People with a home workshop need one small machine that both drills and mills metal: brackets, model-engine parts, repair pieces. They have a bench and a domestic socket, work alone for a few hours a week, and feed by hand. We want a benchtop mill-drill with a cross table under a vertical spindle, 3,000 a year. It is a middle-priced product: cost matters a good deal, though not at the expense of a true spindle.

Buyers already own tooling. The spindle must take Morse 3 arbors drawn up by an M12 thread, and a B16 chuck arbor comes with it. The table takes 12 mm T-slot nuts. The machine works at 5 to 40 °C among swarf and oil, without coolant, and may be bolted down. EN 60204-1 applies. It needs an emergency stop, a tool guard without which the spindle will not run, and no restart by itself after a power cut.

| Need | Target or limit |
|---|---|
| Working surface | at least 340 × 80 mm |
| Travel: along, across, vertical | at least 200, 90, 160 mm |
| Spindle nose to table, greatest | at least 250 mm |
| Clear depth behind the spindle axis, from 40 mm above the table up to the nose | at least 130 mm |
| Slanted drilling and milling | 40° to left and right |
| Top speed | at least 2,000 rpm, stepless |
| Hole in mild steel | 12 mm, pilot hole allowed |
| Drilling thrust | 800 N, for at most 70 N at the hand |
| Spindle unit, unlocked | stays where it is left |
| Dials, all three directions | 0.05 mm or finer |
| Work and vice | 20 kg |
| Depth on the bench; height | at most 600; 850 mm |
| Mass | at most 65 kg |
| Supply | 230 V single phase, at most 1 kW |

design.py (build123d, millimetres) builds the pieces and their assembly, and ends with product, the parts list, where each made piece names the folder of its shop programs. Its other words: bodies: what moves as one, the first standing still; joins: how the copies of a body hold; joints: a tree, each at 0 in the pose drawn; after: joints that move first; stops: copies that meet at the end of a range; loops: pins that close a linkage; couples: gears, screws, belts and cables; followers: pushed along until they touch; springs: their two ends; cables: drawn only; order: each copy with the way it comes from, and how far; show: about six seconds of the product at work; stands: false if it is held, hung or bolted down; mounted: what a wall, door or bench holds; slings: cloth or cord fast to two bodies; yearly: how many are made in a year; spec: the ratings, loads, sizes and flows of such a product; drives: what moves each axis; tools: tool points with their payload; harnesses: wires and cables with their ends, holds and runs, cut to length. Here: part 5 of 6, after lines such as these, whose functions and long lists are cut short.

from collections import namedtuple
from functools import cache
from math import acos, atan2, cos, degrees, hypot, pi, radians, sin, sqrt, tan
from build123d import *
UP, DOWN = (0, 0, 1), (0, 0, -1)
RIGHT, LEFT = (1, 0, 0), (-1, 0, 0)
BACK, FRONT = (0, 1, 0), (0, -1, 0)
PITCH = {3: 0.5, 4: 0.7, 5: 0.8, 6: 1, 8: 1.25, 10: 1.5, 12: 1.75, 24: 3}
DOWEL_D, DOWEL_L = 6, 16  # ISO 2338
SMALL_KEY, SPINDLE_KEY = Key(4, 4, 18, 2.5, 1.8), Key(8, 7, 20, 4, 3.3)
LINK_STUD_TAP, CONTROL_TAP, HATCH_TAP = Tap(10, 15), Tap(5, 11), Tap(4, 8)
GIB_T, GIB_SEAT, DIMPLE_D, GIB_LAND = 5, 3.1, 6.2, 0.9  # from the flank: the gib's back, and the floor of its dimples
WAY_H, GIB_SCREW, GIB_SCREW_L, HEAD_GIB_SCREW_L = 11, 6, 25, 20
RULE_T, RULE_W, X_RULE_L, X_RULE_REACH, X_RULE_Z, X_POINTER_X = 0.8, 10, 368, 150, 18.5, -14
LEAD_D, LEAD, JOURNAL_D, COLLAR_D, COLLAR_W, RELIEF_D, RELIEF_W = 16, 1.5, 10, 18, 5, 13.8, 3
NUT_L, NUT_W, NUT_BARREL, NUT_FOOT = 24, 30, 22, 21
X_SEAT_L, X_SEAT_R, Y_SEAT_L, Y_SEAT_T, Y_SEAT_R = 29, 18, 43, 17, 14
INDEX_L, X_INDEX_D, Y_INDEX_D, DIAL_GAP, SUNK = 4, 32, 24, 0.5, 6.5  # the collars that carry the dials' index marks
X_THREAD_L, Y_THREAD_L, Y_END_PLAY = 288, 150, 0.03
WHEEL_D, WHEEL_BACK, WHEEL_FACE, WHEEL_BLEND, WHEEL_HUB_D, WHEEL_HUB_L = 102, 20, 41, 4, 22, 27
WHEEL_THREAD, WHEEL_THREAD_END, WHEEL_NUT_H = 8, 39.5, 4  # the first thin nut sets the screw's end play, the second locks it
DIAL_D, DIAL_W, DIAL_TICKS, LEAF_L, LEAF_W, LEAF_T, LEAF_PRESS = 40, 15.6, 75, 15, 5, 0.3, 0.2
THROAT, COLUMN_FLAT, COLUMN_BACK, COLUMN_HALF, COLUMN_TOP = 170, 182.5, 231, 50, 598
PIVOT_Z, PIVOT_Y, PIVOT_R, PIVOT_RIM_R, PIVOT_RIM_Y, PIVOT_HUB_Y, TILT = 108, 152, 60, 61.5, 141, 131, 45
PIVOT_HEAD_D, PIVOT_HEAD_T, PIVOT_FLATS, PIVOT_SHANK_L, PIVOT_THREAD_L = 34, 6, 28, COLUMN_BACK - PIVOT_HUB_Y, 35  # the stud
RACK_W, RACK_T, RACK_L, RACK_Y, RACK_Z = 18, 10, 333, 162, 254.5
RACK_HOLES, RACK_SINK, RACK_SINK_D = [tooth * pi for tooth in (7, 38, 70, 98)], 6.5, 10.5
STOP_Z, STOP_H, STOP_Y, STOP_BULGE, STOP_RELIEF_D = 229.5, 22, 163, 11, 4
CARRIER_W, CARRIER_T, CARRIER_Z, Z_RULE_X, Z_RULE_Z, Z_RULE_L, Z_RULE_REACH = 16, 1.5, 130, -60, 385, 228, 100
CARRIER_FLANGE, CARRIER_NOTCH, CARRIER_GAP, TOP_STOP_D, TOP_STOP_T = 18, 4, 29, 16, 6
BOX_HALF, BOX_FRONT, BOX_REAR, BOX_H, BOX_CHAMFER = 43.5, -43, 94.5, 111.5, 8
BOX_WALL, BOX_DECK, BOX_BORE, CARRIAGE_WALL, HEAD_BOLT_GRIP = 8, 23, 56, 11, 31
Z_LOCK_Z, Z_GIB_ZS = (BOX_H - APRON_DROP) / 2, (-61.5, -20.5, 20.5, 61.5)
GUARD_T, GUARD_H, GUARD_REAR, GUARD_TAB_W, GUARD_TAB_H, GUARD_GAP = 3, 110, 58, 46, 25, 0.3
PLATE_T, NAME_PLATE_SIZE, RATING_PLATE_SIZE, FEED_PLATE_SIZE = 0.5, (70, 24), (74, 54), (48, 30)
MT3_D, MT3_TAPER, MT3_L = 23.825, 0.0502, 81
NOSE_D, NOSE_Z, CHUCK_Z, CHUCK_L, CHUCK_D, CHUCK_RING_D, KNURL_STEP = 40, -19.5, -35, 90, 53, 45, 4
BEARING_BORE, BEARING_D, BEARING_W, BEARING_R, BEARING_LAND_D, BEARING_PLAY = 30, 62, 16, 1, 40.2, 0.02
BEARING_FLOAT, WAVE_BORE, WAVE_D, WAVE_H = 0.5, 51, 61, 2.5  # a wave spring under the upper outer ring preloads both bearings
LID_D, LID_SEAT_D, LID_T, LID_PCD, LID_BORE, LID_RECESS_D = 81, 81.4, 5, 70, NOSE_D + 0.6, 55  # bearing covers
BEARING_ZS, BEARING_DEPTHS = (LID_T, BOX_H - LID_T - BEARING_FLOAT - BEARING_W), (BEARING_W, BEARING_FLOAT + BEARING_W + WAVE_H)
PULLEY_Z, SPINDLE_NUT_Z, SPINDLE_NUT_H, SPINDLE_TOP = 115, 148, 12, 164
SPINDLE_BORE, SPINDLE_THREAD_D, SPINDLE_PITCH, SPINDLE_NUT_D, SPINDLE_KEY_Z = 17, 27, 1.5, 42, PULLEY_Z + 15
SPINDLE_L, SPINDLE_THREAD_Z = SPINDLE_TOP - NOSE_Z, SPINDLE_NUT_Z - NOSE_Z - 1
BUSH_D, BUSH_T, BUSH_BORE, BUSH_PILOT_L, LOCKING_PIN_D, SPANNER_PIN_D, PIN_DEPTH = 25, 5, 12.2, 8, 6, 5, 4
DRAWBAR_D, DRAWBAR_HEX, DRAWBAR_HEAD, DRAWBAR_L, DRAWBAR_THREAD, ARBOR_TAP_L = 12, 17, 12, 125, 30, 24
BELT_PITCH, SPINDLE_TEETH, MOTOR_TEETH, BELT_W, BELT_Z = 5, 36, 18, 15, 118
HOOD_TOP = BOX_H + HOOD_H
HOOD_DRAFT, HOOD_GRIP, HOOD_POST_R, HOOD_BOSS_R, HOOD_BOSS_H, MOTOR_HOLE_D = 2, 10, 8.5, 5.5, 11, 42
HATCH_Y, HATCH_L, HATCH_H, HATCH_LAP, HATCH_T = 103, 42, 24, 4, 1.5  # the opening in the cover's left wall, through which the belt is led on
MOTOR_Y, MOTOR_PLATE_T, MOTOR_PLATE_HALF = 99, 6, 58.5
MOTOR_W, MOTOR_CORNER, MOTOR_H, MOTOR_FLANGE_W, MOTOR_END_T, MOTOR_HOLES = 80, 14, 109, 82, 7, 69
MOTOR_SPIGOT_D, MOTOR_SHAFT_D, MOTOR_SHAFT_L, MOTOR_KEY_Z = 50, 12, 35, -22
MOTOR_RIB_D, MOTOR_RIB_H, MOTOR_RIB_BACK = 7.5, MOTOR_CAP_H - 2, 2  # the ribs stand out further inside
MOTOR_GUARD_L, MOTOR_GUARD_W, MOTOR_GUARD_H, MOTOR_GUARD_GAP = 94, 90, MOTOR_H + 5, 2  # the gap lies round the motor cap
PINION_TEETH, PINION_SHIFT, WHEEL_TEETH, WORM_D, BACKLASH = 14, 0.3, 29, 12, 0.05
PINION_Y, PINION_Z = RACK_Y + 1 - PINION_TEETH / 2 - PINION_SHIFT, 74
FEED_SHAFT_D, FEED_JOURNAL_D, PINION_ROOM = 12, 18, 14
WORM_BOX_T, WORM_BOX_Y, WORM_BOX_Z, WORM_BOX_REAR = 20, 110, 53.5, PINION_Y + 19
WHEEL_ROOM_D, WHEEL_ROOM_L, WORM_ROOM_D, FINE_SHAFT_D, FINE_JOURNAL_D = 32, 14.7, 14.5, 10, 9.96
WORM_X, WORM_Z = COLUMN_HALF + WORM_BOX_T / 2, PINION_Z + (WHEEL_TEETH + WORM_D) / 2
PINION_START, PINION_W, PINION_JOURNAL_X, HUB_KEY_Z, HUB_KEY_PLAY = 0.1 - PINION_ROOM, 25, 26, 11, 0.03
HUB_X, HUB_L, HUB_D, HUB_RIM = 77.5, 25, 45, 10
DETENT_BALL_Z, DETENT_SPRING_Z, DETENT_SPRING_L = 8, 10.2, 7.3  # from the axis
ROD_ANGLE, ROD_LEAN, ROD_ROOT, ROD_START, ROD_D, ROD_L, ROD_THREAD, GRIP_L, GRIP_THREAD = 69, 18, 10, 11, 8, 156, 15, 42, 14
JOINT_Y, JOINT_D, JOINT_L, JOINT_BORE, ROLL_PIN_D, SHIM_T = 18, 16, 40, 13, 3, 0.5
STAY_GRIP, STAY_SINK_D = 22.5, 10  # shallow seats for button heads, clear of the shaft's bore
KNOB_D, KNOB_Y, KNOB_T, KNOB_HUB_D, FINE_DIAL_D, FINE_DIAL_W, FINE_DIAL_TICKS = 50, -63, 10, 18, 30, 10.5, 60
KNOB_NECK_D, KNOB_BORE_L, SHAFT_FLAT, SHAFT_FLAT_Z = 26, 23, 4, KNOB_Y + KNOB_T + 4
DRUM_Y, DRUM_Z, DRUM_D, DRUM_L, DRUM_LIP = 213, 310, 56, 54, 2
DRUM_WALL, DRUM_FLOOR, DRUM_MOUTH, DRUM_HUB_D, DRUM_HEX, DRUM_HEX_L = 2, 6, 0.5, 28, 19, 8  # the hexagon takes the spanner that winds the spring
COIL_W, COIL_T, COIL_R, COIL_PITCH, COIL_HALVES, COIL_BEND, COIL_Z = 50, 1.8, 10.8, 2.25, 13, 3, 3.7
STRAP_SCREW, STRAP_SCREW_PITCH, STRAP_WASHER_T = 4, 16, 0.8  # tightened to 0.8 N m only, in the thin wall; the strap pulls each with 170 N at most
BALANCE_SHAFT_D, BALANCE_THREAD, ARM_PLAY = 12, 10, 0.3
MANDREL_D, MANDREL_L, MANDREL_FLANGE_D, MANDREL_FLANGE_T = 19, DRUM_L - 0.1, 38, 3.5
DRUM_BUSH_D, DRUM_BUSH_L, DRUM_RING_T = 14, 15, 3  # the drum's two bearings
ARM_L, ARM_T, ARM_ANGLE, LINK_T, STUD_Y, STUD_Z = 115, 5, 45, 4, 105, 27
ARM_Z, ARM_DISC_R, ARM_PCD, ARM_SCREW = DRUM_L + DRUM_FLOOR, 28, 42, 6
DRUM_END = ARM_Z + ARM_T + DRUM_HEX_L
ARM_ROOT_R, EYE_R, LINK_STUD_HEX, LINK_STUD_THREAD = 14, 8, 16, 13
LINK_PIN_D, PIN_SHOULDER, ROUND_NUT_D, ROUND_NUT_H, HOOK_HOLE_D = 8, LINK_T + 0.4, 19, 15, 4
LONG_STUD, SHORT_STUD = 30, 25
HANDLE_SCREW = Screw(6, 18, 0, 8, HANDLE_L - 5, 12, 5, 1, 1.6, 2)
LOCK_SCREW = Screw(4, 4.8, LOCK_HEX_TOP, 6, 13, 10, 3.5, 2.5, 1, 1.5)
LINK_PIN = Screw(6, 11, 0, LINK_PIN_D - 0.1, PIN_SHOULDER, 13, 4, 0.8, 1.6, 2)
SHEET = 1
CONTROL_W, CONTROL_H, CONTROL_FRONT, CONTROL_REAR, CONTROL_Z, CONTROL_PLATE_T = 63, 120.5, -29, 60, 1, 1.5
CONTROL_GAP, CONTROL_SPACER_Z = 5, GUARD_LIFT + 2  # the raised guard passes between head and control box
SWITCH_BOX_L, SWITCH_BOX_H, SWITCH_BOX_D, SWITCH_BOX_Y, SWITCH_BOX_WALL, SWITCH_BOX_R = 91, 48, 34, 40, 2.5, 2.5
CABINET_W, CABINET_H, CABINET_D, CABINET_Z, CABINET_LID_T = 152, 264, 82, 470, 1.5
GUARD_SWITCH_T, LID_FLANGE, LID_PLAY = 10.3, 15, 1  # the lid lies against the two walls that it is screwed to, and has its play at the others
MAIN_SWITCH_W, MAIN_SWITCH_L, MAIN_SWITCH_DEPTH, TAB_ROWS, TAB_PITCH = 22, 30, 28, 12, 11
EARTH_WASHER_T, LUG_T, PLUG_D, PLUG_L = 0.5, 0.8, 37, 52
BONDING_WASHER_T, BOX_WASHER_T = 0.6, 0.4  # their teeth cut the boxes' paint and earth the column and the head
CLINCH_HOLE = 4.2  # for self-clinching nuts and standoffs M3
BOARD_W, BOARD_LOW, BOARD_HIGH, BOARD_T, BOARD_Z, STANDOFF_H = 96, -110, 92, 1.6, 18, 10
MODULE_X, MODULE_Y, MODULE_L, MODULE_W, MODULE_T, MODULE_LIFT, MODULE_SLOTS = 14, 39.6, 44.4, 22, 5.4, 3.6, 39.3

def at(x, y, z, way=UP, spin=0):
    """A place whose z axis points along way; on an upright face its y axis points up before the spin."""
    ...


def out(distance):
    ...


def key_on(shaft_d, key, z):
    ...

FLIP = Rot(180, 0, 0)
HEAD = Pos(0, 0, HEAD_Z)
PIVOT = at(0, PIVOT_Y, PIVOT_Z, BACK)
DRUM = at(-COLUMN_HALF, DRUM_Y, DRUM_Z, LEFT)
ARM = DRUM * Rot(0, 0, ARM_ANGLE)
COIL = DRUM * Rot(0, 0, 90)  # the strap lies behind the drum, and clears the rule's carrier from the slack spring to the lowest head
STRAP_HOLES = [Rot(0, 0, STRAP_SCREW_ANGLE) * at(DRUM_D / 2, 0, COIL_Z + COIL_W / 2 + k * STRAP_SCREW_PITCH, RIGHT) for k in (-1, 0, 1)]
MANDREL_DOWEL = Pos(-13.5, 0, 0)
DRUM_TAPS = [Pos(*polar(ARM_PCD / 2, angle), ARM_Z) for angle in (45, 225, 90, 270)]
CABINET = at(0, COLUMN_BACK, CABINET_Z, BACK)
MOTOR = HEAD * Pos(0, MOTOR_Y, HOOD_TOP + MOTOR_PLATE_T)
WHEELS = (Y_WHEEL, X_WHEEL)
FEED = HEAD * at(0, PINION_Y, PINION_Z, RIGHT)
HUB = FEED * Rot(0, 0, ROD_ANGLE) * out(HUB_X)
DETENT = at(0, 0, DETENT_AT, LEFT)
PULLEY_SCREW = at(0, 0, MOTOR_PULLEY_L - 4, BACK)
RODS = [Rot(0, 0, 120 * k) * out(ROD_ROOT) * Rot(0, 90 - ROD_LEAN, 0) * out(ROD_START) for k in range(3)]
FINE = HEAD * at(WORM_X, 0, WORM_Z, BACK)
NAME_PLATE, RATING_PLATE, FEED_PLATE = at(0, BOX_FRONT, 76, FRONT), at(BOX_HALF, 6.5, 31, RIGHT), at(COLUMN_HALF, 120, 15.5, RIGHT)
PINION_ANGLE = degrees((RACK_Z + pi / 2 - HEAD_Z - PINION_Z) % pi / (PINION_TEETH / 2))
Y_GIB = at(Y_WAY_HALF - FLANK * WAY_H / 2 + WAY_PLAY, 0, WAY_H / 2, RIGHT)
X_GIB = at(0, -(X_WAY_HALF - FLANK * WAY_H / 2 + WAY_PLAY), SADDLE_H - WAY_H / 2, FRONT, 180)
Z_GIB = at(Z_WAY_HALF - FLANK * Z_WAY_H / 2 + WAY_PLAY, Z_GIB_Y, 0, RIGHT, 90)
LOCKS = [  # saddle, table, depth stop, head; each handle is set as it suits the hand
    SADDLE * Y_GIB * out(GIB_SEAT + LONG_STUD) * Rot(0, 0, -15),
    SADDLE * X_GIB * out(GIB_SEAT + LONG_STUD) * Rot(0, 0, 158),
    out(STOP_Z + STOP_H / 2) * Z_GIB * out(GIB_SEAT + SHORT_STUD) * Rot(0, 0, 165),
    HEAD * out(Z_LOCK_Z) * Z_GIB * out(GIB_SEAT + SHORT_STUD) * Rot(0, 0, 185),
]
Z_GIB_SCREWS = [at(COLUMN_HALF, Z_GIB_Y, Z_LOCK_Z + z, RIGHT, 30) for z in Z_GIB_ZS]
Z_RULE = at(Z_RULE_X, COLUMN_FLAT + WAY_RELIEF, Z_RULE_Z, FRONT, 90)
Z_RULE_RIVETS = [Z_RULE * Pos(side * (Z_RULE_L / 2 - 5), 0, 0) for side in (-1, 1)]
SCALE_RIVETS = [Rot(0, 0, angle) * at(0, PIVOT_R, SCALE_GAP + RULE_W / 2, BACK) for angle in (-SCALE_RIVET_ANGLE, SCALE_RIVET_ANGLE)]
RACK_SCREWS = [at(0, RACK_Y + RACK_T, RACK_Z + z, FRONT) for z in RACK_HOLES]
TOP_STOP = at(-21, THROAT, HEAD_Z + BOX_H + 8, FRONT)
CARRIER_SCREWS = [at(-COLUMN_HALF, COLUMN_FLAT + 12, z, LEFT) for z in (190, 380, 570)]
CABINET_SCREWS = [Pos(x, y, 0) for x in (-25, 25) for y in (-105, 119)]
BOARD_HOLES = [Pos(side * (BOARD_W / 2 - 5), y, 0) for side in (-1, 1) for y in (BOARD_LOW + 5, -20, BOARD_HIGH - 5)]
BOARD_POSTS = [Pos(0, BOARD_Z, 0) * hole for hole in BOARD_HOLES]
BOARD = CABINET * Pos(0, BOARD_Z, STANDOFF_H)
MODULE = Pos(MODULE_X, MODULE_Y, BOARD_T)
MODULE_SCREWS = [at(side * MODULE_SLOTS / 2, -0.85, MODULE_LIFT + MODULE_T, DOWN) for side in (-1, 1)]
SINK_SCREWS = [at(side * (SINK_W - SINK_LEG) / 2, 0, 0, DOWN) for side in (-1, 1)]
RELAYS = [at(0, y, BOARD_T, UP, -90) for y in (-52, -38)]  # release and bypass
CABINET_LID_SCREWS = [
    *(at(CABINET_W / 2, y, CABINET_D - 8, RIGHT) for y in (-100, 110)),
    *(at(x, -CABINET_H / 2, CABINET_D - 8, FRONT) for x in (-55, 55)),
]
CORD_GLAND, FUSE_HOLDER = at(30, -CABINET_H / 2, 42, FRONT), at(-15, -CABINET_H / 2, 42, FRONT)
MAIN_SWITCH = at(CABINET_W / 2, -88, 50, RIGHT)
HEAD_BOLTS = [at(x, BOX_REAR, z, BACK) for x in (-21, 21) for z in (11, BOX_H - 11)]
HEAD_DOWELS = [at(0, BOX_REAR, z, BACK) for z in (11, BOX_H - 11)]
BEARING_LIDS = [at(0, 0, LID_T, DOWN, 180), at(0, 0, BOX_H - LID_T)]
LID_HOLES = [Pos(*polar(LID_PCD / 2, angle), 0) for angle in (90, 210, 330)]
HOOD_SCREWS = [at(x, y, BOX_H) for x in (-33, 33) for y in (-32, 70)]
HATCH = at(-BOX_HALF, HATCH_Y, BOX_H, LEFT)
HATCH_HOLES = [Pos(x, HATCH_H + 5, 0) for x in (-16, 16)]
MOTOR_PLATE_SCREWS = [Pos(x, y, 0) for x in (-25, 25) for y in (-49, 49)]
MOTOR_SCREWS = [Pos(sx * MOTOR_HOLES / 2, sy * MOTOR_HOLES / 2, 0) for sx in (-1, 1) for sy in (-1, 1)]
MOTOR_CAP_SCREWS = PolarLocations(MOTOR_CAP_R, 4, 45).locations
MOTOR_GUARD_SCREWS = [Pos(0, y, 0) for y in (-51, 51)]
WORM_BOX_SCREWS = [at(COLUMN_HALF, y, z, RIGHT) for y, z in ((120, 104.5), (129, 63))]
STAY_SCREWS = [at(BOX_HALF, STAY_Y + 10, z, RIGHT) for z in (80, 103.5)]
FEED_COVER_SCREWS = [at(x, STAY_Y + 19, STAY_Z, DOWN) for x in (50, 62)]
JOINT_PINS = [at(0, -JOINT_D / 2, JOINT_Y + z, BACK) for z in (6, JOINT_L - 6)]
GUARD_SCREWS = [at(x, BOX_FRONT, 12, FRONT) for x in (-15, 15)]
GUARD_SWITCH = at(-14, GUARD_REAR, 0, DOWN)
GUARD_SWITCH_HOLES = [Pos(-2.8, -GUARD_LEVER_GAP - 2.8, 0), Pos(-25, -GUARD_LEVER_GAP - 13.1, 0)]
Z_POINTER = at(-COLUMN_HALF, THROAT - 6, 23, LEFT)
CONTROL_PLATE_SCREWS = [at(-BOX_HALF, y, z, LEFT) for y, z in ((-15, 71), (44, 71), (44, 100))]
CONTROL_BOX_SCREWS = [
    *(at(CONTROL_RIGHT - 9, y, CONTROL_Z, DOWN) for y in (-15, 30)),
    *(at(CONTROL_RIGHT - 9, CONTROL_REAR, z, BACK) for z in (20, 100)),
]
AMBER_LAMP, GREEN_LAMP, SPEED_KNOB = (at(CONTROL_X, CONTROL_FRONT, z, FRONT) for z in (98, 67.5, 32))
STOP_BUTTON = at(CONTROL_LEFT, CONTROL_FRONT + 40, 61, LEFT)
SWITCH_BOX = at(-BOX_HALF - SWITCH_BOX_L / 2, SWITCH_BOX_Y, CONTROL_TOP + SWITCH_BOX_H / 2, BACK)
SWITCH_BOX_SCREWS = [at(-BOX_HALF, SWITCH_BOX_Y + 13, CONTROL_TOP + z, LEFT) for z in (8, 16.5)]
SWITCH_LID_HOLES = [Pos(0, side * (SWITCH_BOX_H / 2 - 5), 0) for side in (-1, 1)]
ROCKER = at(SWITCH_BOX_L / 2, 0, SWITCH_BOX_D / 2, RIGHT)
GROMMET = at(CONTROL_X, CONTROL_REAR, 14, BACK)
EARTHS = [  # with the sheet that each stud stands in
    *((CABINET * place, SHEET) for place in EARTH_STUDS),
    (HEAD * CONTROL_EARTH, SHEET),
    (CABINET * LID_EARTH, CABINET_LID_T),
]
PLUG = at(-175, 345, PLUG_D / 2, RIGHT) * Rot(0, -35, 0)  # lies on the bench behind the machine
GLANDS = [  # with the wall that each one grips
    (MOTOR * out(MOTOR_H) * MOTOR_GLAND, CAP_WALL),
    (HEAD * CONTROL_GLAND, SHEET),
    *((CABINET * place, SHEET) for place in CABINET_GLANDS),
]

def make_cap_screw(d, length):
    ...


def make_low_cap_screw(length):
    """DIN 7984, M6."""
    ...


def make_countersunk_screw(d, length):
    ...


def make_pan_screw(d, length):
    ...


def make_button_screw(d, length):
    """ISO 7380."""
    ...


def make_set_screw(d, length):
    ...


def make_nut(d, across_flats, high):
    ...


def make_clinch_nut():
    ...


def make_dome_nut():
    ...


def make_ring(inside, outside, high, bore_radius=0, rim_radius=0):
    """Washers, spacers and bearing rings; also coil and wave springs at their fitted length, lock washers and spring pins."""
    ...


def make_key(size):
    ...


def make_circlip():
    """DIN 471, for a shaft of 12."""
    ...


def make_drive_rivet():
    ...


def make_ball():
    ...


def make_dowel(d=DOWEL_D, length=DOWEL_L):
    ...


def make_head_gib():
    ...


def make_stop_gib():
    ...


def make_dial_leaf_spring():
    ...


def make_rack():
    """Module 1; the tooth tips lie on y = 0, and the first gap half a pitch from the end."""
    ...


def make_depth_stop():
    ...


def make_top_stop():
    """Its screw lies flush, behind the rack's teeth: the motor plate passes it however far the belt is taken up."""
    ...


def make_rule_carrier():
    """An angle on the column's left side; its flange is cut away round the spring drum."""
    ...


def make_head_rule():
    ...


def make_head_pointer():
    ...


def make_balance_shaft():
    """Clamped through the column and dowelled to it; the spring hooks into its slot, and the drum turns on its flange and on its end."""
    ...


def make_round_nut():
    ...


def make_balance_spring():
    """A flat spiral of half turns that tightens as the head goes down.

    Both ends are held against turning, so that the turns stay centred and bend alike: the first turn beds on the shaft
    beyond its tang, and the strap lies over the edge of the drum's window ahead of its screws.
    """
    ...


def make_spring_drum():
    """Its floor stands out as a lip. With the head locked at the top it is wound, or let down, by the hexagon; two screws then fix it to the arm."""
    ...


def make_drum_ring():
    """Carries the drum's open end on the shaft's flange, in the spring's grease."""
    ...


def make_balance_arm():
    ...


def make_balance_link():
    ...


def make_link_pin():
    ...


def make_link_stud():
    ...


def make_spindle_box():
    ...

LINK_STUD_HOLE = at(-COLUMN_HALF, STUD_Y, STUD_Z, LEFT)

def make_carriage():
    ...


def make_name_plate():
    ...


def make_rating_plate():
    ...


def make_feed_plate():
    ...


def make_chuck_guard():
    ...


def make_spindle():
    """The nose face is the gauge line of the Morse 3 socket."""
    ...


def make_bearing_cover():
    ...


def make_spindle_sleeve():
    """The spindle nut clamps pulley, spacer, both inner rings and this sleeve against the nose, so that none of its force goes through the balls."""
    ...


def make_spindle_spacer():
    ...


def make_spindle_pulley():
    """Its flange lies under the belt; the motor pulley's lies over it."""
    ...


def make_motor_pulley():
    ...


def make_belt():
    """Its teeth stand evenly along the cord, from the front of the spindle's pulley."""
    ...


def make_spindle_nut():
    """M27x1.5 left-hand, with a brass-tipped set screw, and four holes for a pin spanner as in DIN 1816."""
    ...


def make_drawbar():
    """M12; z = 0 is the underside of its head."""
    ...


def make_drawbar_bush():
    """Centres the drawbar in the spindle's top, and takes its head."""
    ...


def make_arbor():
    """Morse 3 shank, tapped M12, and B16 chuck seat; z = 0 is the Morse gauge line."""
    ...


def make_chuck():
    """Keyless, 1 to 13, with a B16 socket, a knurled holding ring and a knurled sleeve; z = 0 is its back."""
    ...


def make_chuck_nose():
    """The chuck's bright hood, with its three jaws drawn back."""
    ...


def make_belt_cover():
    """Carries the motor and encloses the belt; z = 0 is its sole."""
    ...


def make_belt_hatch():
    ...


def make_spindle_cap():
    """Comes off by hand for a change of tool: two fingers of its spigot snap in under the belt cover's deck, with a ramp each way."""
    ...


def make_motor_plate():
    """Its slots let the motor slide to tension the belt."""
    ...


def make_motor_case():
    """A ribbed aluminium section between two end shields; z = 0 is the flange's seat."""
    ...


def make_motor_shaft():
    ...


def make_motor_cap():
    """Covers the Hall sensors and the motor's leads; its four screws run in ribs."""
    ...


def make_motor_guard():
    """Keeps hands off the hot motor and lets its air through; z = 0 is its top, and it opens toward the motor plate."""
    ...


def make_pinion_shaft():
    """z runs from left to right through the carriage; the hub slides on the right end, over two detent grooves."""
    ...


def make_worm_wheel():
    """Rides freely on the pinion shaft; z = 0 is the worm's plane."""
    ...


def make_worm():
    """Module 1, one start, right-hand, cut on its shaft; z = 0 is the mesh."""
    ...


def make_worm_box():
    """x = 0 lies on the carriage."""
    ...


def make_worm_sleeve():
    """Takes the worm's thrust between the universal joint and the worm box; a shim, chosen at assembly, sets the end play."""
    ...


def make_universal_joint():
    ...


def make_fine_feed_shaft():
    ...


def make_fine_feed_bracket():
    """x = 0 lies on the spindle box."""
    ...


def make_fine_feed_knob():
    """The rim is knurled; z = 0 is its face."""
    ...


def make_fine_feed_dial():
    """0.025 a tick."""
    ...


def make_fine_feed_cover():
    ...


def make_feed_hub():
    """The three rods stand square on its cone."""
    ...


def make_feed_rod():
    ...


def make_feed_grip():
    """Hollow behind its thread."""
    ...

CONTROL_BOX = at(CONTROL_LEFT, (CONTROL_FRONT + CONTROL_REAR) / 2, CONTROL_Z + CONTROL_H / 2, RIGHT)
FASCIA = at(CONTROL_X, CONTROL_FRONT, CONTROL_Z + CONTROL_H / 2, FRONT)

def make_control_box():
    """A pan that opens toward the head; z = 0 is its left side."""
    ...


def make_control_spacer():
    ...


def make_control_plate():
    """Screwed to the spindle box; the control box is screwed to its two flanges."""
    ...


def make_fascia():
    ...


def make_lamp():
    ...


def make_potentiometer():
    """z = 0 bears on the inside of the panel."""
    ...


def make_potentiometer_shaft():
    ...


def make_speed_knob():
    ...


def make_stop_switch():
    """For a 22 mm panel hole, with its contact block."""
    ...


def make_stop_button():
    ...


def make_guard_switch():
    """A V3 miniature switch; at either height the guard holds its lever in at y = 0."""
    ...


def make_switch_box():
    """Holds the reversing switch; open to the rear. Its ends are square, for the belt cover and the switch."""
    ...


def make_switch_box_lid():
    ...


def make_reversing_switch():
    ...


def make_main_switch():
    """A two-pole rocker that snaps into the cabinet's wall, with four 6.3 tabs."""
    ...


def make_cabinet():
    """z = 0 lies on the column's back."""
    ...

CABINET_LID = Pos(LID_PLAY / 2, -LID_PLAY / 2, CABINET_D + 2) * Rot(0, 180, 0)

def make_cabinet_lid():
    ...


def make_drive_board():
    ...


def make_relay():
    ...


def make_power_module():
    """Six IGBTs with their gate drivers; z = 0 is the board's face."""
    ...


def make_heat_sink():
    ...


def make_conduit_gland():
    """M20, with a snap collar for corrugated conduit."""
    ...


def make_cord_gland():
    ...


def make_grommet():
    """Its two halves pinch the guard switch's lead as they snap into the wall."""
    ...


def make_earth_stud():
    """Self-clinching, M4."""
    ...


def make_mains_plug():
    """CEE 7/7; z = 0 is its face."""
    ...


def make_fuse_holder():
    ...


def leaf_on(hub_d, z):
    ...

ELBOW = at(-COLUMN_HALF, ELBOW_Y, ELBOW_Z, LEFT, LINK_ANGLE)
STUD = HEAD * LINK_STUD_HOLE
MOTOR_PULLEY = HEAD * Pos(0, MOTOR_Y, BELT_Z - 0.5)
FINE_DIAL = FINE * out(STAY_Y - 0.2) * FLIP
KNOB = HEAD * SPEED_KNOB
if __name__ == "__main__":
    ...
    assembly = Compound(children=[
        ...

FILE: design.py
        *[PIVOT * hole * out(RULE_T) * make_drive_rivet() for hole in SCALE_RIVETS],  # Drive rivet
        Pos(0, RACK_Y, RACK_Z) * make_rack(),  # Rack-1
        *[hole * out(RACK_T - RACK_SINK) * make_low_cap_screw(16) for hole in RACK_SCREWS],  # Rack screw
        out(STOP_Z) * make_depth_stop(),  # Depth stop-1
        out(STOP_Z + STOP_H / 2) * Z_GIB * make_stop_gib(),  # Stop gib-1
        TOP_STOP * make_top_stop(),  # Top stop-1
        TOP_STOP * out(TOP_STOP_T) * make_countersunk_screw(6, 20),  # Top stop screw-1
        Pos() * make_rule_carrier(),  # Rule carrier-1
        *[hole * out(CARRIER_T) * make_pan_screw(4, 8) for hole in CARRIER_SCREWS],  # Carrier screw
        Z_RULE * make_head_rule(),  # Head rule-1
        *[hole * out(RULE_T) * make_drive_rivet() for hole in Z_RULE_RIVETS],  # Drive rivet
        COIL * make_balance_shaft(),  # Balance shaft-1
        at(COLUMN_HALF, DRUM_Y, DRUM_Z, RIGHT) * make_round_nut(),  # Round nut-1
        COIL * make_balance_spring(),  # Balance spring-1
        COIL * make_spring_drum(),  # Spring drum-1
        *[COIL * hole * out(COIL_T) * make_ring(4.3, 9, STRAP_WASHER_T) for hole in STRAP_HOLES],  # Strap washer
        *[COIL * hole * out(COIL_T + STRAP_WASHER_T) * make_button_screw(4, 5) for hole in STRAP_HOLES],  # Strap screw
        COIL * out(DRUM_MOUTH) * make_drum_ring(),  # Drum ring-1
        COIL * out(DRUM_L) * make_ring(BALANCE_SHAFT_D, DRUM_BUSH_D, DRUM_BUSH_L),  # Drum bush-1
        ARM * out(ARM_Z) * make_balance_arm(),  # Balance arm-1
        *[COIL * hole * out(ARM_T) * make_cap_screw(ARM_SCREW, 10) for hole in DRUM_TAPS[:2]],  # Arm screw
        DRUM * out(DRUM_END + ARM_PLAY) * make_ring(10.5, 18, 1.6),  # Arm washer-1
        DRUM * out(DRUM_END + ARM_PLAY + 1.6) * make_dome_nut(),  # Dome nut-1
        ELBOW * out(ARM_Z - (PIN_SHOULDER + LINK_T) / 2) * make_balance_link(),  # Balance link-1
        ELBOW * out(ARM_Z) * FLIP * make_link_pin(),  # Link pin-1
        STUD * out(ARM_Z - PIN_SHOULDER) * make_link_pin(),  # Link pin-2
        ELBOW * out(ARM_Z + ARM_T) * make_nut(6, 10, 5.2),  # Link nut-1
        STUD * make_link_stud(),  # Link stud-1
        HEAD * make_carriage(),  # Carriage-1
        HEAD * out(Z_LOCK_Z) * Z_GIB * make_head_gib(),  # Head gib-1
        *[HEAD * out(Z_LOCK_Z + z) * Z_GIB * out(GIB_SEAT + HEAD_GIB_SCREW_L) * make_set_screw(GIB_SCREW, HEAD_GIB_SCREW_L) for z in Z_GIB_ZS],  # Head gib screw
        *[HEAD * place * make_nut(6, 10, 5.2) for place in Z_GIB_SCREWS],  # Gib nut
        HEAD * Z_POINTER * make_head_pointer(),  # Head pointer-1
        HEAD * make_spindle_box(),  # Spindle box-1
        *[HEAD * bolt * out(HEAD_BOLT_GRIP) * make_cap_screw(8, 45) for bolt in HEAD_BOLTS],  # Head bolt
        *[HEAD * hole * out(-DOWEL_L / 2) * make_dowel() for hole in HEAD_DOWELS],  # Dowel
        COIL * MANDREL_DOWEL * out(MANDREL_FLANGE_T - DOWEL_L) * make_dowel(),  # Dowel-5
        HEAD * NAME_PLATE * make_name_plate(),  # Name plate-1
        HEAD * RATING_PLATE * make_rating_plate(),  # Rating plate-1
        HEAD * FEED_PLATE * make_feed_plate(),  # Feed plate-1
        HEAD * out(NOSE_Z) * make_spindle(),  # Spindle-1
        *[HEAD * out(z) * make_ring(BEARING_BORE, BEARING_LAND_D, BEARING_W, bore_radius=BEARING_R) for z in BEARING_ZS],  # Spindle bearing inner ring
        *[HEAD * out(z) * make_ring(BEARING_LAND_D + BEARING_PLAY, BEARING_D, BEARING_W, rim_radius=BEARING_R) for z in BEARING_ZS],  # Spindle bearing outer ring
        *[HEAD * lid * make_bearing_cover() for lid in BEARING_LIDS],  # Bearing cover
        *[HEAD * lid * hole * out(LID_T) * make_countersunk_screw(4, 12) for lid in BEARING_LIDS for hole in LID_HOLES],  # Bearing cover screw
        HEAD * out(BEARING_ZS[0] + BEARING_W) * make_spindle_sleeve(),  # Spindle sleeve-1
        HEAD * out(BEARING_ZS[1] - WAVE_H) * make_ring(WAVE_BORE, WAVE_D, WAVE_H),  # Wave spring-1
        HEAD * out(BEARING_ZS[1] + BEARING_W) * make_spindle_spacer(),  # Spindle spacer-1
        HEAD * key_on(BEARING_BORE, SPINDLE_KEY, SPINDLE_KEY_Z) * make_key(SPINDLE_KEY),  # Spindle key-1
        HEAD * out(PULLEY_Z) * make_spindle_pulley(),  # Spindle pulley-1
        HEAD * out(SPINDLE_NUT_Z) * make_spindle_nut(),  # Spindle nut-1
        HEAD * at(0, -SPINDLE_THREAD_D / 2 - 6, SPINDLE_NUT_Z + SPINDLE_NUT_H / 2, FRONT) * make_set_screw(6, 6),  # Spindle nut screw-1
        HEAD * out(SPINDLE_TOP) * make_drawbar_bush(),  # Drawbar bush-1
        HEAD * out(SPINDLE_TOP + BUSH_T) * make_drawbar(),  # Drawbar-1
        HEAD * out(NOSE_Z) * make_arbor(),  # Arbor-1
        HEAD * out(CHUCK_Z) * make_chuck(),  # Chuck-1
        HEAD * out(CHUCK_Z) * make_chuck_nose(),  # Chuck nose-1
        HEAD * at(0, 0, BELT_Z, UP, 90) * make_belt(),  # Belt-1
        HEAD * out(BOX_H) * make_belt_cover(),  # Belt cover-1
        HEAD * HATCH * make_belt_hatch(),  # Belt hatch-1
        *[HEAD * HATCH * hole * out(HATCH_T) * make_pan_screw(4, 8) for hole in HATCH_HOLES],  # Hatch screw
        *[HEAD * hole * out(HOOD_GRIP) * make_cap_screw(6, 20) for hole in HOOD_SCREWS],  # Belt cover screw
        HEAD * out(HOOD_TOP) * make_spindle_cap(),  # Spindle cap-1
        MOTOR * out(-MOTOR_PLATE_T) * make_motor_plate(),  # Motor plate-1
        *[MOTOR * hole * make_ring(5.3, 10, 1) for hole in MOTOR_PLATE_SCREWS],  # Motor washer
        *[MOTOR * hole * out(1) * make_cap_screw(5, 16) for hole in MOTOR_PLATE_SCREWS],  # Motor plate screw
        MOTOR * make_motor_case(),  # Motor case-1
        MOTOR * make_motor_shaft(),  # Motor shaft-1
        *[MOTOR * hole * out(MOTOR_END_T) * make_cap_screw(5, 12) for hole in MOTOR_SCREWS],  # Motor screw
        MOTOR * key_on(MOTOR_SHAFT_D, SMALL_KEY, MOTOR_KEY_Z) * make_key(SMALL_KEY),  # Motor key-1
        MOTOR_PULLEY * make_motor_pulley(),  # Motor pulley-1
        MOTOR_PULLEY * PULLEY_SCREW * out(MOTOR_SHAFT_D / 2 + 6) * make_set_screw(4, 6),  # Pulley screw-1
        MOTOR * out(MOTOR_H) * make_motor_cap(),  # Motor cap-1
        *[MOTOR * hole * out(MOTOR_H + MOTOR_RIB_H) * make_cap_screw(4, 40) for hole in MOTOR_CAP_SCREWS],  # Motor cap screw
        MOTOR * out(MOTOR_GUARD_H) * FLIP * make_motor_guard(),  # Motor guard-1
        *[MOTOR * hole * out(SHEET) * make_pan_screw(4, 6) for hole in MOTOR_GUARD_SCREWS],  # Motor guard screw
        FEED * Rot(0, 0, PINION_ANGLE) * make_pinion_shaft(),  # Pinion shaft-1
        *[FEED * out(z) * make_circlip() for z in (-COLUMN_HALF - 1.1, HUB_X + HUB_L)],  # Circlip
        FEED * at(0, 0, WORM_X, UP, 90) * make_worm_wheel(),  # Worm wheel-1
        FINE * at(0, 0, PINION_Y, UP, -90) * make_worm(),  # Worm-1
        HEAD * Pos(COLUMN_HALF, 0, 0) * make_worm_box(),  # Worm box-1
        *[HEAD * hole * out(WORM_BOX_T - SUNK) * make_cap_screw(5, 20) for hole in WORM_BOX_SCREWS],  # Worm box screw
        FINE * out(JOINT_Y + JOINT_L) * make_ring(FINE_SHAFT_D, JOINT_D, SHIM_T),  # Worm shim-1
        FINE * out(JOINT_Y + JOINT_L + SHIM_T) * make_worm_sleeve(),  # Worm sleeve-1
        FINE * at(0, 0, JOINT_Y, UP, -90) * make_universal_joint(),  # Universal joint-1
        *[FINE * Rot(0, 0, -90) * pin * make_ring(1.8, ROLL_PIN_D, JOINT_D) for pin in JOINT_PINS],  # Roll pin
        FINE * Rot(0, 0, -90) * make_fine_feed_shaft(),  # Fine feed shaft-1
        HEAD * Pos(BOX_HALF, 0, 0) * make_fine_feed_bracket(),  # Fine feed bracket-1
        *[HEAD * hole * out(STAY_GRIP) * make_button_screw(5, 30) for hole in STAY_SCREWS],  # Feed bracket screw
        FINE_DIAL * make_fine_feed_dial(),  # Fine feed dial-1
        FINE_DIAL * leaf_on(KNOB_HUB_D, FINE_DIAL_W - LEAF_W / 2) * make_dial_leaf_spring(),  # Dial leaf spring-3
        FINE * at(0, 0, KNOB_Y, UP, -90) * make_fine_feed_knob(),  # Fine feed knob-1
        FINE * Rot(0, 0, -90) * at(0, -SHAFT_FLAT - 8, SHAFT_FLAT_Z, FRONT) * make_set_screw(4, 8),  # Knob screw-1
        HEAD * make_fine_feed_cover(),  # Fine feed cover-1
        *[HEAD * hole * out(SHEET) * make_pan_screw(4, 6) for hole in FEED_COVER_SCREWS],  # Feed cover screw
        HUB * key_on(FEED_SHAFT_D, SMALL_KEY, HUB_KEY_Z) * make_key(SMALL_KEY),  # Hub key-1
        HUB * make_feed_hub(),  # Feed hub-1
        HUB * DETENT * out(DETENT_BALL_Z) * make_ball(),  # Detent ball-1
        HUB * DETENT * out(DETENT_SPRING_Z) * make_ring(3.6, 4.8, DETENT_SPRING_L),  # Detent spring-1
        HUB * DETENT * out(HUB_D / 2) * make_set_screw(6, 5),  # Detent screw-1
        *[HUB * place * make_feed_rod() for place in RODS],  # Feed rod
        *[HUB * place * out(ROD_L - GRIP_THREAD) * make_feed_grip() for place in RODS],  # Feed grip
        HEAD * make_chuck_guard(),  # Chuck guard-1
        *[HEAD * hole * out(GUARD_T) * make_cap_screw(5, 8) for hole in GUARD_SCREWS],  # Guard screw
        HEAD * GUARD_SWITCH * make_guard_switch(),  # Guard switch-1
        *[HEAD * GUARD_SWITCH * hole * out(GUARD_SWITCH_T) * make_pan_screw(3, 16) for hole in GUARD_SWITCH_HOLES],  # Guard switch screw
        HEAD * make_control_spacer(),  # Control spacer-1
        HEAD * make_control_plate(),  # Control plate-1
        *[HEAD * hole * out(CONTROL_GAP + CONTROL_PLATE_T) * make_pan_screw(5, 16) for hole in CONTROL_PLATE_SCREWS],  # Control plate screw
        HEAD * CONTROL_BOX * make_control_box(),  # Control box-1
        *[HEAD * hole * out(-SHEET - CONTROL_PLATE_T) * FLIP * make_clinch_nut() for hole in CONTROL_BOX_SCREWS],  # Clinch nut
        *[HEAD * hole * make_ring(3.2, 6, BOX_WASHER_T) for hole in CONTROL_BOX_SCREWS],  # Control box washer
        *[HEAD * hole * out(BOX_WASHER_T) * make_pan_screw(3, 6) for hole in CONTROL_BOX_SCREWS],  # Control box screw
        HEAD * FASCIA * make_fascia(),  # Fascia-1
        HEAD * AMBER_LAMP * out(PLATE_T) * make_lamp(),  # Amber lamp-1
        HEAD * GREEN_LAMP * out(PLATE_T) * make_lamp(),  # Green lamp-1
        *[HEAD * lamp * out(-SHEET - 2.5) * make_nut(10, 13, 2.5) for lamp in (AMBER_LAMP, GREEN_LAMP)],  # Panel nut
        KNOB * out(PLATE_T) * make_nut(10, 13, 2.5),  # Panel nut-3
        KNOB * out(-SHEET) * make_potentiometer(),  # Potentiometer-1
        KNOB * out(-SHEET) * make_potentiometer_shaft(),  # Potentiometer shaft-1
        KNOB * out(1) * make_speed_knob(),  # Speed knob-1
        HEAD * STOP_BUTTON * make_stop_switch(),  # Stop switch-1
        HEAD * STOP_BUTTON * make_stop_button(),  # Stop button-1
        HEAD * STOP_BUTTON * out(-SHEET - 5) * make_nut(22, 27, 5),  # Stop switch nut-1
        HEAD * SWITCH_BOX * make_switch_box(),  # Switch box-1
        *[HEAD * hole * out(SWITCH_BOX_WALL) * make_cap_screw(4, 8) for hole in SWITCH_BOX_SCREWS],  # Switch box screw
        HEAD * SWITCH_BOX * ROCKER * make_reversing_switch(),  # Reversing switch-1
        HEAD * SWITCH_BOX * out(SWITCH_BOX_D) * make_switch_box_lid(),  # Switch box lid-1
        *[HEAD * SWITCH_BOX * hole * out(SWITCH_BOX_D + SWITCH_BOX_WALL) * make_pan_screw(2.9, 9.5) for hole in SWITCH_LID_HOLES],  # Switch lid screw
        *[place * make_conduit_gland() for place, wall in GLANDS],  # Conduit gland
        *[place * out(-wall - 5) * make_nut(20, 24, 5) for place, wall in GLANDS],  # Gland nut
        CABINET * make_cabinet(),  # Cabinet-1
        *[CABINET * hole * out(SHEET) * make_ring(5.3, 10, BONDING_WASHER_T) for hole in CABINET_SCREWS],  # Bonding washer
        *[CABINET * hole * out(SHEET + BONDING_WASHER_T) * make_pan_screw(5, 8) for hole in CABINET_SCREWS],  # Cabinet screw
        *[CABINET * post * make_ring(3, CLINCH_HOLE, STANDOFF_H) for post in BOARD_POSTS],  # Standoff
        BOARD * make_drive_board(),  # Drive board-1
        BOARD * RELAYS[0] * make_relay(),  # Release relay-1
        BOARD * RELAYS[1] * make_relay(),  # Bypass relay-1

        BOARD * MODULE * make_power_module(),  # Power module-1
        BOARD * MODULE * make_heat_sink(),  # Heat sink-1
        *[BOARD * MODULE * hole * out(MODULE_T) * make_pan_screw(3, 10) for hole in MODULE_SCREWS],  # Module screw
        *[BOARD * hole * out(BOARD_T) * make_pan_screw(3, 6) for hole in BOARD_HOLES + [MODULE * hole for hole in SINK_SCREWS]],  # Board screw
        CABINET * CORD_GLAND * make_cord_gland(),  # Cord gland-1
        CABINET * CORD_GLAND * out(-SHEET - 5) * make_nut(16, 20, 5),  # Cord gland nut-1
        CABINET * FUSE_HOLDER * make_fuse_holder(),  # Fuse holder-1
        CABINET * MAIN_SWITCH * make_main_switch(),  # Main switch-1
        CABINET * FUSE_HOLDER * out(-SHEET - 4) * make_nut(12, 15, 4),  # Fuse holder nut-1
        *[place * make_earth_stud() for place, wall in EARTHS],  # Earth stud
        *[place * out(wall) * make_ring(4.3, 8, EARTH_WASHER_T) for place, wall in EARTHS],  # Earth washer
        *[place * out(wall + EARTH_WASHER_T + LUG_T) * make_nut(4, 7, 3.2) for place, wall in EARTHS],  # Earth nut
        HEAD * GROMMET * make_grommet(),  # Grommet-1
        PLUG * make_mains_plug(),  # Mains plug-1
        CABINET * CABINET_LID * make_cabinet_lid(),  # Cabinet lid-1
        *[CABINET * hole * out(-SHEET - CABINET_LID_T) * FLIP * make_clinch_nut() for hole in CABINET_LID_SCREWS],  # Clinch nut
        *[CABINET * hole * make_pan_screw(3, 6) for hole in CABINET_LID_SCREWS],  # Cabinet lid screw
    ])


# ---------------------------------------------------------------- what the shop needs to know

IRON, STEEL, C45, FREE_STEEL, SHEET_STEEL = "cast iron", "mild steel S235", "steel C45", "free-cutting steel 11SMnPb30", "steel DC01"
ALLOY = "alloy steel 42CrMo4"  # bought quenched and tempered
HEADING, BOLT_STEEL, BRONZE, ALUMINIUM = "cold-heading steel C10C", "bolt steel 23MnB4", "bronze CuSn12", "aluminium 5052-H32"
WHITE, BLACK, BLACKENED, PLASTIC, GROUND = "#ecebe4 paint", "black paint", "blackened steel", "black plastic", "steel"


def thread(male, d, z0, z1, place=Pos(), pitch=None, **words):
    ends = [[round(v, 3) for v in (place * out(z)).position] for z in (z0, z1)]
    return {"male": male, "d": d, "pitch": pitch or PITCH[d], "from": ends[0], "to": ends[1], **words}


def made(name, material, finish, *threads, **words):
    return {name: {"folder": name.lower().replace(" ", "_"), "material": material, "finish": finish, **({"threads": list(threads)} if threads else {}), **words}}


def bought(name, what, finish=BLACKENED, *threads, **words):
    return {name: {"bought": what, "finish": finish, **({"threads": list(threads)} if threads else {}), **words}}


def copies(name, last, first=1):
    return [f"{name}-{k}" for k in range(first, last + 1)]


def each(*names, copy=1):
    return [f"{name}-{copy}" for name in names]


def spot(place):
    return [round(v, 3) for v in place.position]


def axis(place):
    return [round(v, 6) for v in place.z_axis.direction]


def joint(name, kind, on, moves, place, **words):
    return {"name": name, "type": kind, "on": on, "moves": moves, "at": spot(place), "axis": axis(place), **words}


def put(what, way=None, travel=40, **words):
    return {"put": [what] if isinstance(what, str) else what, **({"from": list(way), "travel": travel} if way else {}), **words}


def in_turn(names, way, travel=40):
    return [put(name, way, travel) for name in names]


def group(name, first, *steps):
    return {"group": name, "steps": [put(first), *steps]}


LOCK_STUDS = [*copies("Long lock stud", 2), *copies("Short lock stud", 2)]
LOCK_NAMES = [("saddle lock", "saddle"), ("table lock", "saddle"), ("stop lock", "depth stop"), ("head lock", "head")]


def lock_steps(k):
    return in_turn([LOCK_STUDS[k - 1], *each("Lock handle", "Lock spring", "Lock screw", copy=k)], axis(LOCKS[k - 1]), 32)


def wheel_steps(k):
    wheel = WHEELS[k - 1]
    outward, inward = axis(wheel), axis(wheel * FLIP)
    return [
        put(f"Wheel key-{k}", axis(wheel * at(0, 0, 0, RIGHT)), 12),
        group(f"dial {k}", f"Feed dial-{k}", put(f"Dial leaf spring-{k}", outward, 20)),
        group(f"handwheel {k}", f"Wheel hub-{k}", put(f"Handwheel-{k}", outward), put(f"Handle nut-{k}", inward),
              *in_turn(each("Wheel handle", "Handle screw", copy=k), outward, 75), put(f"@dial {k}", inward)),
        *in_turn([f"@handwheel {k}", *each("Wheel washer", "Wheel nut", "Wheel jam nut", copy=k)], outward, 45),
    ]


def end_on(copy, by, place, **words):
    """The wires leave along the place's z axis, and stand in a row along its x axis."""
    return {"on": copy, "by": by, "at": spot(place), "out": axis(place), "row": axis(place * at(0, 0, 0, RIGHT)), **words}


def earth(k, way):
    place, wall = EARTHS[k - 1]
    return {"on": f"Earth stud-{k}", "by": "ring M4", "at": spot(place * out(wall + EARTH_WASHER_T)), "out": list(way), "row": axis(place)}


def socket(ref, **words):
    return {"board": "Drive board-1", "ref": ref, **words}


def hold(place, **words):
    return {"at": spot(place), "along": axis(place), **words}


def switch_tabs(side):
    return end_on("Main switch-1", "spade 6.3", CABINET * MAIN_SWITCH * at(side * TAB_ROWS / 2, 0, 4 - MAIN_SWITCH_DEPTH, DOWN, 90), pitch=TAB_PITCH, after="Main switch-1")


def gland(k, sag=0):
    return hold(GLANDS[k - 1][0] * out(24) * Rot(sag, 0, 0), by=f"Conduit gland-{k}")


def shoulder_thread(screw):
    return thread(True, screw.size, screw.seat - PITCH[screw.size], screw.seat - screw.thread_l)


def lead_threads(seat, length, **words):
    start = -seat - COLLAR_W - RELIEF_W
    return thread(True, LEAD_D, start, start - length, pitch=LEAD, **words), thread(True, WHEEL_THREAD, WHEEL_HUB_L, WHEEL_THREAD_END)


MOTOR_UNIT = "brushless motor 80 frame 310 V 500 W 5000 rpm with Hall sensors and 120 C winding thermostat"
BEARING_UNIT = "deep groove ball bearing 6206-2RS C3, sealed and greased for life"
CHUCK_UNIT, POT_UNIT = "keyless drill chuck 1-13 mm B16", "potentiometer 4k7 with switch"
STOP_UNIT, THRUST_UNIT = "emergency stop 22 mm 250 V 10 A, latching, one break contact", "thrust ball bearing 51200"
FEED_RATIO = -radians(PINION_TEETH / 2)  # of the head, for each degree of the pinion
MAINS_AMPS = 4.5
SENSOR_CORES = [("+5V", "red"), ("GND", "black"), ("HA", "yellow"), ("HB", "green"), ("HC", "blue"), ("THERMOSTAT", "white")]  # the thermostat lies between red and white
STOP_LOWEST = PIVOT_Z + PIVOT_R + RULE_T - STOP_Z

product = {
    "name": "Benchtop mini mill-drill",
    "yearly": 3000,
    "pieces": {
        **made("Base", IRON, WHITE),
        **made("Saddle", IRON, GROUND, thread(False, 6, 6, 20, Y_GIB), thread(False, 6, 6, 20.5, X_GIB)),
        **made("Table", IRON, GROUND),
        **made("Saddle gib", C45, GROUND),
        **made("Table gib", C45, GROUND),
        **made("Saddle nut", BRONZE, "bronze", thread(False, LEAD_D, -NUT_L / 2, NUT_L / 2, pitch=LEAD, left=True)),
        **made("Table nut", BRONZE, "bronze", thread(False, LEAD_D, -NUT_L / 2, NUT_L / 2, pitch=LEAD)),
        **made("Saddle lead screw", C45, GROUND, *lead_threads(Y_SEAT_L, Y_THREAD_L, left=True)),
        **made("Table lead screw", C45, GROUND, *lead_threads(X_SEAT_L, X_THREAD_L)),
        **made("Screw seat", IRON, IRON),
        **made("Index ring", FREE_STEEL, "zinc steel"),
        **made("Table bracket", IRON, WHITE),
        **made("Table end plate", STEEL, WHITE),
        **made("Wheel hub", FREE_STEEL, BLACKENED),
        **made("Handwheel", "bakelite", PLASTIC),
        **made("Wheel handle", "bakelite", PLASTIC),
        **made("Handle screw", BOLT_STEEL, BLACKENED, shoulder_thread(HANDLE_SCREW)),
        **made("Feed dial", FREE_STEEL, "chrome"),
        **made("Dial leaf spring", "spring steel", BLACKENED, flexible=True),
        **made("Table rule", ALUMINIUM, "aluminium"),
        **made("Table pointer", ALUMINIUM, "aluminium"),
        **made("Front way cover", "rubber NBR", "black rubber"),
        **made("Rear way cover", "rubber NBR", "black rubber"),
        **made("Cover strip", SHEET_STEEL, BLACKENED),
        **made("Long lock stud", BOLT_STEEL, BLACKENED, thread(True, 6, -2, -LONG_STUD), thread(False, 4, 8, 2)),
        **made("Short lock stud", BOLT_STEEL, BLACKENED, thread(True, 6, -2, -SHORT_STUD), thread(False, 4, 8, 2)),
        **made("Lock handle", "zinc", BLACK),
        **made("Lock screw", HEADING, BLACKENED, shoulder_thread(LOCK_SCREW)),
        **made("Pivot bracket", IRON, WHITE),
        **made("Pivot stud", C45, BLACKENED, thread(True, 24, PIVOT_SHANK_L, PIVOT_SHANK_L + PIVOT_THREAD_L)),
        **made("Pivot washer", C45, BLACKENED),
        **made("Tilt pointer", ALUMINIUM, "aluminium"),
        **made("Tilt scale", ALUMINIUM, "aluminium"),
        **made("Column", IRON, IRON),
        **made("Column cap", STEEL, BLACK),
        **made("Rack", C45, GROUND),
        **made("Depth stop", ALLOY, BLACKENED, thread(False, 6, 6, 17.5, out(STOP_H / 2) * Z_GIB)),
        **made("Stop gib", C45, GROUND),
        **made("Top stop", FREE_STEEL, BLACKENED),
        **made("Rule carrier", SHEET_STEEL, BLACK),
        **made("Head rule", ALUMINIUM, "aluminium"),
        **made("Head pointer", ALUMINIUM, "aluminium"),
        **made("Balance shaft", C45, BLACKENED, thread(True, BALANCE_THREAD, -2 * COLUMN_HALF + 1, -2 * COLUMN_HALF - 14),
               thread(True, BALANCE_THREAD, DRUM_END + 1.5, DRUM_END + 11)),
        **made("Round nut", FREE_STEEL, BLACKENED, thread(False, BALANCE_THREAD, 0, ROUND_NUT_H)),
        **made("Balance spring", "spring steel", BLACKENED),
        **made("Spring drum", FREE_STEEL, BLACKENED, *(thread(False, STRAP_SCREW, 0, -DRUM_WALL, hole) for hole in STRAP_HOLES)),
        **made("Drum ring", BRONZE, "bronze"),
        **made("Balance arm", "structural steel S355", BLACK, thread(False, 6, 0, ARM_T, Pos(ARM_L, 0, 0))),
        **made("Balance link", STEEL, BLACKENED),
        **made("Link pin", HEADING, BLACKENED, shoulder_thread(LINK_PIN)),
        **made("Link stud", FREE_STEEL, BLACKENED, thread(True, 10, -2.5, -LINK_STUD_THREAD), thread(False, 6, 0, -LINK_STUD_THREAD, out(ARM_Z - PIN_SHOULDER))),
        **made("Carriage", IRON, WHITE, thread(False, 6, 6, 17.5, out(Z_LOCK_Z) * Z_GIB), thread(False, 10, 0, -LINK_STUD_TAP.depth, LINK_STUD_HOLE)),
        **made("Head gib", C45, GROUND),
        **made("Spindle box", IRON, WHITE),
        **made("Name plate", ALUMINIUM, "#7d868e paint"),
        **made("Rating plate", ALUMINIUM, "#7d868e paint"),
        **made("Feed plate", ALUMINIUM, "aluminium"),
        **made("Spindle", ALLOY, GROUND, thread(True, SPINDLE_THREAD_D, SPINDLE_THREAD_Z, SPINDLE_L, pitch=SPINDLE_PITCH, left=True)),
        **made("Bearing cover", STEEL, BLACKENED),
        **made("Spindle spacer", FREE_STEEL, BLACKENED),
        **made("Spindle sleeve", STEEL, BLACKENED),
        **made("Spindle pulley", "sintered steel", BLACKENED),
        **made("Motor pulley", "sintered steel", BLACKENED),
        **made("Spindle nut", C45, BLACKENED, thread(False, SPINDLE_THREAD_D, 0, SPINDLE_NUT_H, pitch=SPINDLE_PITCH, left=True)),
        **made("Drawbar", BOLT_STEEL, BLACKENED, thread(True, DRAWBAR_D, DRAWBAR_THREAD - DRAWBAR_L, -DRAWBAR_L)),
        **made("Drawbar bush", C45, BLACKENED),
        **made("Arbor", ALLOY, GROUND, thread(False, DRAWBAR_D, MT3_L, MT3_L - ARBOR_TAP_L)),
        **made("Belt cover", "aluminium A356", BLACK),
        **made("Belt hatch", SHEET_STEEL, BLACK),
        **made("Spindle cap", "ABS", PLASTIC),
        **made("Motor plate", STEEL, BLACK),
        **made("Motor cap", "PA6-GF30 V0", PLASTIC),
        **made("Motor guard", ALUMINIUM, BLACK),
        **made("Pinion shaft", ALLOY, GROUND),
        **made("Worm wheel", "bronze CuAl10", "bronze"),
        **made("Worm", C45, GROUND),
        **made("Worm box", IRON, BLACKENED),
        **made("Worm sleeve", FREE_STEEL, "zinc steel"),
        **made("Fine feed shaft", FREE_STEEL, "zinc steel"),
        **made("Fine feed bracket", IRON, BLACKENED),
        **made("Fine feed dial", FREE_STEEL, "chrome"),
        **made("Fine feed knob", "aluminium 6061-T6", "aluminium"),
        **made("Fine feed cover", SHEET_STEEL, BLACK),
        **made("Feed hub", C45, BLACKENED, *(thread(False, ROD_D, 0, 10, place) for place in RODS)),
        **made("Feed rod", ALLOY, BLACKENED, thread(True, ROD_D, 0, ROD_THREAD), thread(True, ROD_D, ROD_L - ROD_THREAD, ROD_L)),
        **made("Feed grip", "bakelite", PLASTIC, thread(False, ROD_D, 0, GRIP_THREAD)),
        **made("Chuck guard", "PC", "clear"),
        **made("Control spacer", ALUMINIUM, "aluminium"),
        **made("Control plate", SHEET_STEEL, "zinc steel"),
        **made("Control box", SHEET_STEEL, WHITE),
        **made("Fascia", "PC", "#f4f6fa plastic"),
        **made("Switch box", "ABS V0", PLASTIC),
        **made("Switch box lid", "ABS V0", PLASTIC),
        **made("Cabinet", SHEET_STEEL, WHITE),
        **made("Cabinet lid", SHEET_STEEL, WHITE),
        **made("Drive board", "FR4", "green plastic"),
        **made("Heat sink", "aluminium 6063-T6", "#1c1c1e aluminium"),
